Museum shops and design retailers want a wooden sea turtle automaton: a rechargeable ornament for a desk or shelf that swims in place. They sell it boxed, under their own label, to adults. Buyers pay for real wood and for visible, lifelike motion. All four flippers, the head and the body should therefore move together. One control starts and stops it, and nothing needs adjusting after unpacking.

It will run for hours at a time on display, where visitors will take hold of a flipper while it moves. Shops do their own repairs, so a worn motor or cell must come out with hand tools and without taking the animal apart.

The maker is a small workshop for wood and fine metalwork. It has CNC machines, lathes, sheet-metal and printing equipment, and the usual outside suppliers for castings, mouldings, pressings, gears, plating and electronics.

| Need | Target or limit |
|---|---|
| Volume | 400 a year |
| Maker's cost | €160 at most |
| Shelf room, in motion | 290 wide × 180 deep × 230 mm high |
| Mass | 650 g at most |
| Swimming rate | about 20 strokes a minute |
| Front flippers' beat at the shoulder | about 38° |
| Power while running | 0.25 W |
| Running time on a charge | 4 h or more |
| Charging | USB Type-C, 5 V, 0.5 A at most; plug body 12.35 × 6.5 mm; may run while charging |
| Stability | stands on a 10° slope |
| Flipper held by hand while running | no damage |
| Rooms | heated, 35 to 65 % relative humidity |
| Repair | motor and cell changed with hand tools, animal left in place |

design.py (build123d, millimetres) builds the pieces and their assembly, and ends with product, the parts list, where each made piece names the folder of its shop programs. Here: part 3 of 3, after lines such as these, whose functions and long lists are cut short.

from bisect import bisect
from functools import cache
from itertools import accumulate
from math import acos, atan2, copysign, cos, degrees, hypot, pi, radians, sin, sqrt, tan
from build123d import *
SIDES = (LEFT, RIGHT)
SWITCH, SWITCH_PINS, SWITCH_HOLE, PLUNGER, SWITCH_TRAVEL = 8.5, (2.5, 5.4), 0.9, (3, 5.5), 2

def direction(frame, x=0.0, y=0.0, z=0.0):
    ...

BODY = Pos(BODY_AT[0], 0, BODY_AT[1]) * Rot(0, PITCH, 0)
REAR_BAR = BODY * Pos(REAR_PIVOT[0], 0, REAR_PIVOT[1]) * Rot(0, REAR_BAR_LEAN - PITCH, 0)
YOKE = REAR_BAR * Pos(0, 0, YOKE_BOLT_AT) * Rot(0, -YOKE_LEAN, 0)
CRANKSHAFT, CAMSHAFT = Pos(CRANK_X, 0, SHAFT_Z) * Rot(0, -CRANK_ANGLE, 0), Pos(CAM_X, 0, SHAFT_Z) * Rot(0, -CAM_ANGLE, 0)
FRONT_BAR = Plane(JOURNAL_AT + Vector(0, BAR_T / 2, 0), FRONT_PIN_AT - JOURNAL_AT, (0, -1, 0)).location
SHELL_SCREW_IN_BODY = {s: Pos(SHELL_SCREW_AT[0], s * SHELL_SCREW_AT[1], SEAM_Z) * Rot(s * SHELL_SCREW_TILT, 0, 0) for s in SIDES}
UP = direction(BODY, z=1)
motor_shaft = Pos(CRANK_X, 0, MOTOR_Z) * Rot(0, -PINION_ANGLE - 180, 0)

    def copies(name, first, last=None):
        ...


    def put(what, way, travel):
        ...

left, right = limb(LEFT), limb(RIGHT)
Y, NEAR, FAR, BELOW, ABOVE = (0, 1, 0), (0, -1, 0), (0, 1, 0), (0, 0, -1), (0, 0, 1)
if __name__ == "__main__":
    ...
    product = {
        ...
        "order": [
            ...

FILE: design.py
            {"group": "drive", "steps": [
                {"put": ["Frame-1"]}, put(["Bush-1", "Bush-3"], NEAR, 10), put(["Bush-2", "Bush-4"], FAR, 10),
                put("Front bar-1", -direction(FRONT_BAR, x=1), 140), put("Eccentric-1", NEAR, 4), put("Strap collar-1", BELOW, 30),
                put(["Camshaft-1", "Crankshaft-1"], NEAR, 70), put(copies("Collar", 2), NEAR, 20),
                # Timing: each wheel slides on over a 2 mm setting pin that stands in the cheek's timing hole; the pins are drawn once the set screws are on their flats.
                put("Wheel-1", FAR, 20), put("Wheel-2", FAR, 20), put("Set screw-3", direction(CRANKSHAFT, x=-1), 6), put(copies("Set screw", 5, 8), direction(CAMSHAFT, x=-1), 6),
                # Each crank takes its pin lying flat under the press, before it goes on the shaft.
                {"group": "left crank", "steps": [{"put": ["Crank-1"]}, put("Crank pin-1", NEAR, 10)]}, put("@left crank", NEAR, 10),
                {"group": "right crank", "steps": [{"put": ["Crank-2"]}, put("Crank pin-2", FAR, 10)]}, put("@right crank", FAR, 10),
                put(["Set screw-1", "Set screw-2", "Set screw-4"], direction(CRANKSHAFT, x=-1), 6),
                put("Left drive wire-1", NEAR, 10), put("Right drive wire-1", FAR, 10), put(copies("Crank clip", 2), BELOW, 10),
                {"group": "motor", "steps": [
                    {"put": ["Motor plate-1"]}, put(["Gearmotor-1", "Motor shaft-1"], NEAR, 15), put(copies("Motor screw", 2), FAR, 10), put("Pinion-1", FAR, 15)]},
                # Mesh: with its screws snug, the motor is slid up its slots until the teeth nip a strip of 0.05 mm paper on both flanks.
                # The pinion is drawn off to tighten those screws, and goes back before its set screw goes in.
                put("@motor", BELOW, 45), put(copies("Plate screw", 2), BELOW, 45), put("Set screw-9", direction(motor_shaft, x=-1), 6),
                put(copies("Bar dowel", 2), NEAR, 10), put("Rear bar-1", NEAR, 10), put(copies("Bar screw", 2), NEAR, 10)]},
            {"put": ["@drive"], "path": [(0, 0, -2), direction(REAR_BAR, z=-86), (0, 0, -5), direction(REAR_BAR, z=-85)]}, put(copies("Frame screw", 2), ABOVE, 18), put(copies("Anchor screw", 3), BELOW, 70),
            {"group": "electrics", "steps": [{"put": ["Board-1"]}, put(["Switch-1", "Switch plunger-1"], ABOVE, 10), put("Cell socket-1", BELOW, 10)]},
            put("Button-1", BELOW, 75), {"put": ["@electrics"], "path": [(0, -1.5, 0), (0, 0, -70)]}, put(copies("Board screw", 4), BELOW, 65),
            {"put": ["Cell-1"], "path": [(-2, 0, 0), (0, 0, -45)]}, {"put": ["Cable clip-1"], "path": [(0, 2, 0), (0, 0, -30)]},
            {"group": "underbody", "steps": [
                {"put": ["Belly-1"]}, put("Bracket-1", UP, 15), put(copies("Belly screw", 2), -UP, 15), put("Tail-1", UP, 15),
                put(copies("Hip pin", 2), UP, 25)]},
            put("@underbody", direction(REAR_BAR, z=1), 40), put(copies("Pivot screw", 2), FAR, 35),
            {"group": "neck", "steps": [{"put": ["Head-1"]}, put("Neck lever-1", direction(BODY, x=1), 15), *(put(part, NEAR, 10) for part in ("Neck link-1", "Link bush-5", "Link screw-5"))]},
            put("@neck", direction(BODY, -1, 0, 1), 25), put("Pivot screw-3", FAR, 20), put("Link bush-6", NEAR, 10), *left["leg"], *right["leg"],
            put("Yoke-1", direction(YOKE, z=1), 15), put("Yoke screw-1", NEAR, 20), put("Yoke nut-1", FAR, 10), *left["arm"], *right["arm"],
            put("Shell-1", UP, 35), *(put(f"Shell screw-{n}", direction(BODY * SHELL_SCREW_IN_BODY[s], z=-1), 25) for n, s in enumerate(SIDES, 1)),
            put("Cover-1", BELOW, 10), put(copies("Cover screw", 4), BELOW, 20), put(copies("Foot", 4), BELOW, 5)],
        "show": [{"move": {"button": -SWITCH_TRAVEL}, "seconds": 0.3}, {"move": {"crank": -720}, "seconds": 6, "steady": True}],
        "spec": {"size": [150, None, 200], "grams": 550, "volts": 3.7, "watts": 0.25, "run_hours": 4, "mates": [["Board-1", "USB Type-C"]],
                 "work": [{"drive": "crank", "by": "motor", "out": f"{word} lift", "travel": 38, "newtons": 6, "rated": 30} for word in ("left", "right")]}}
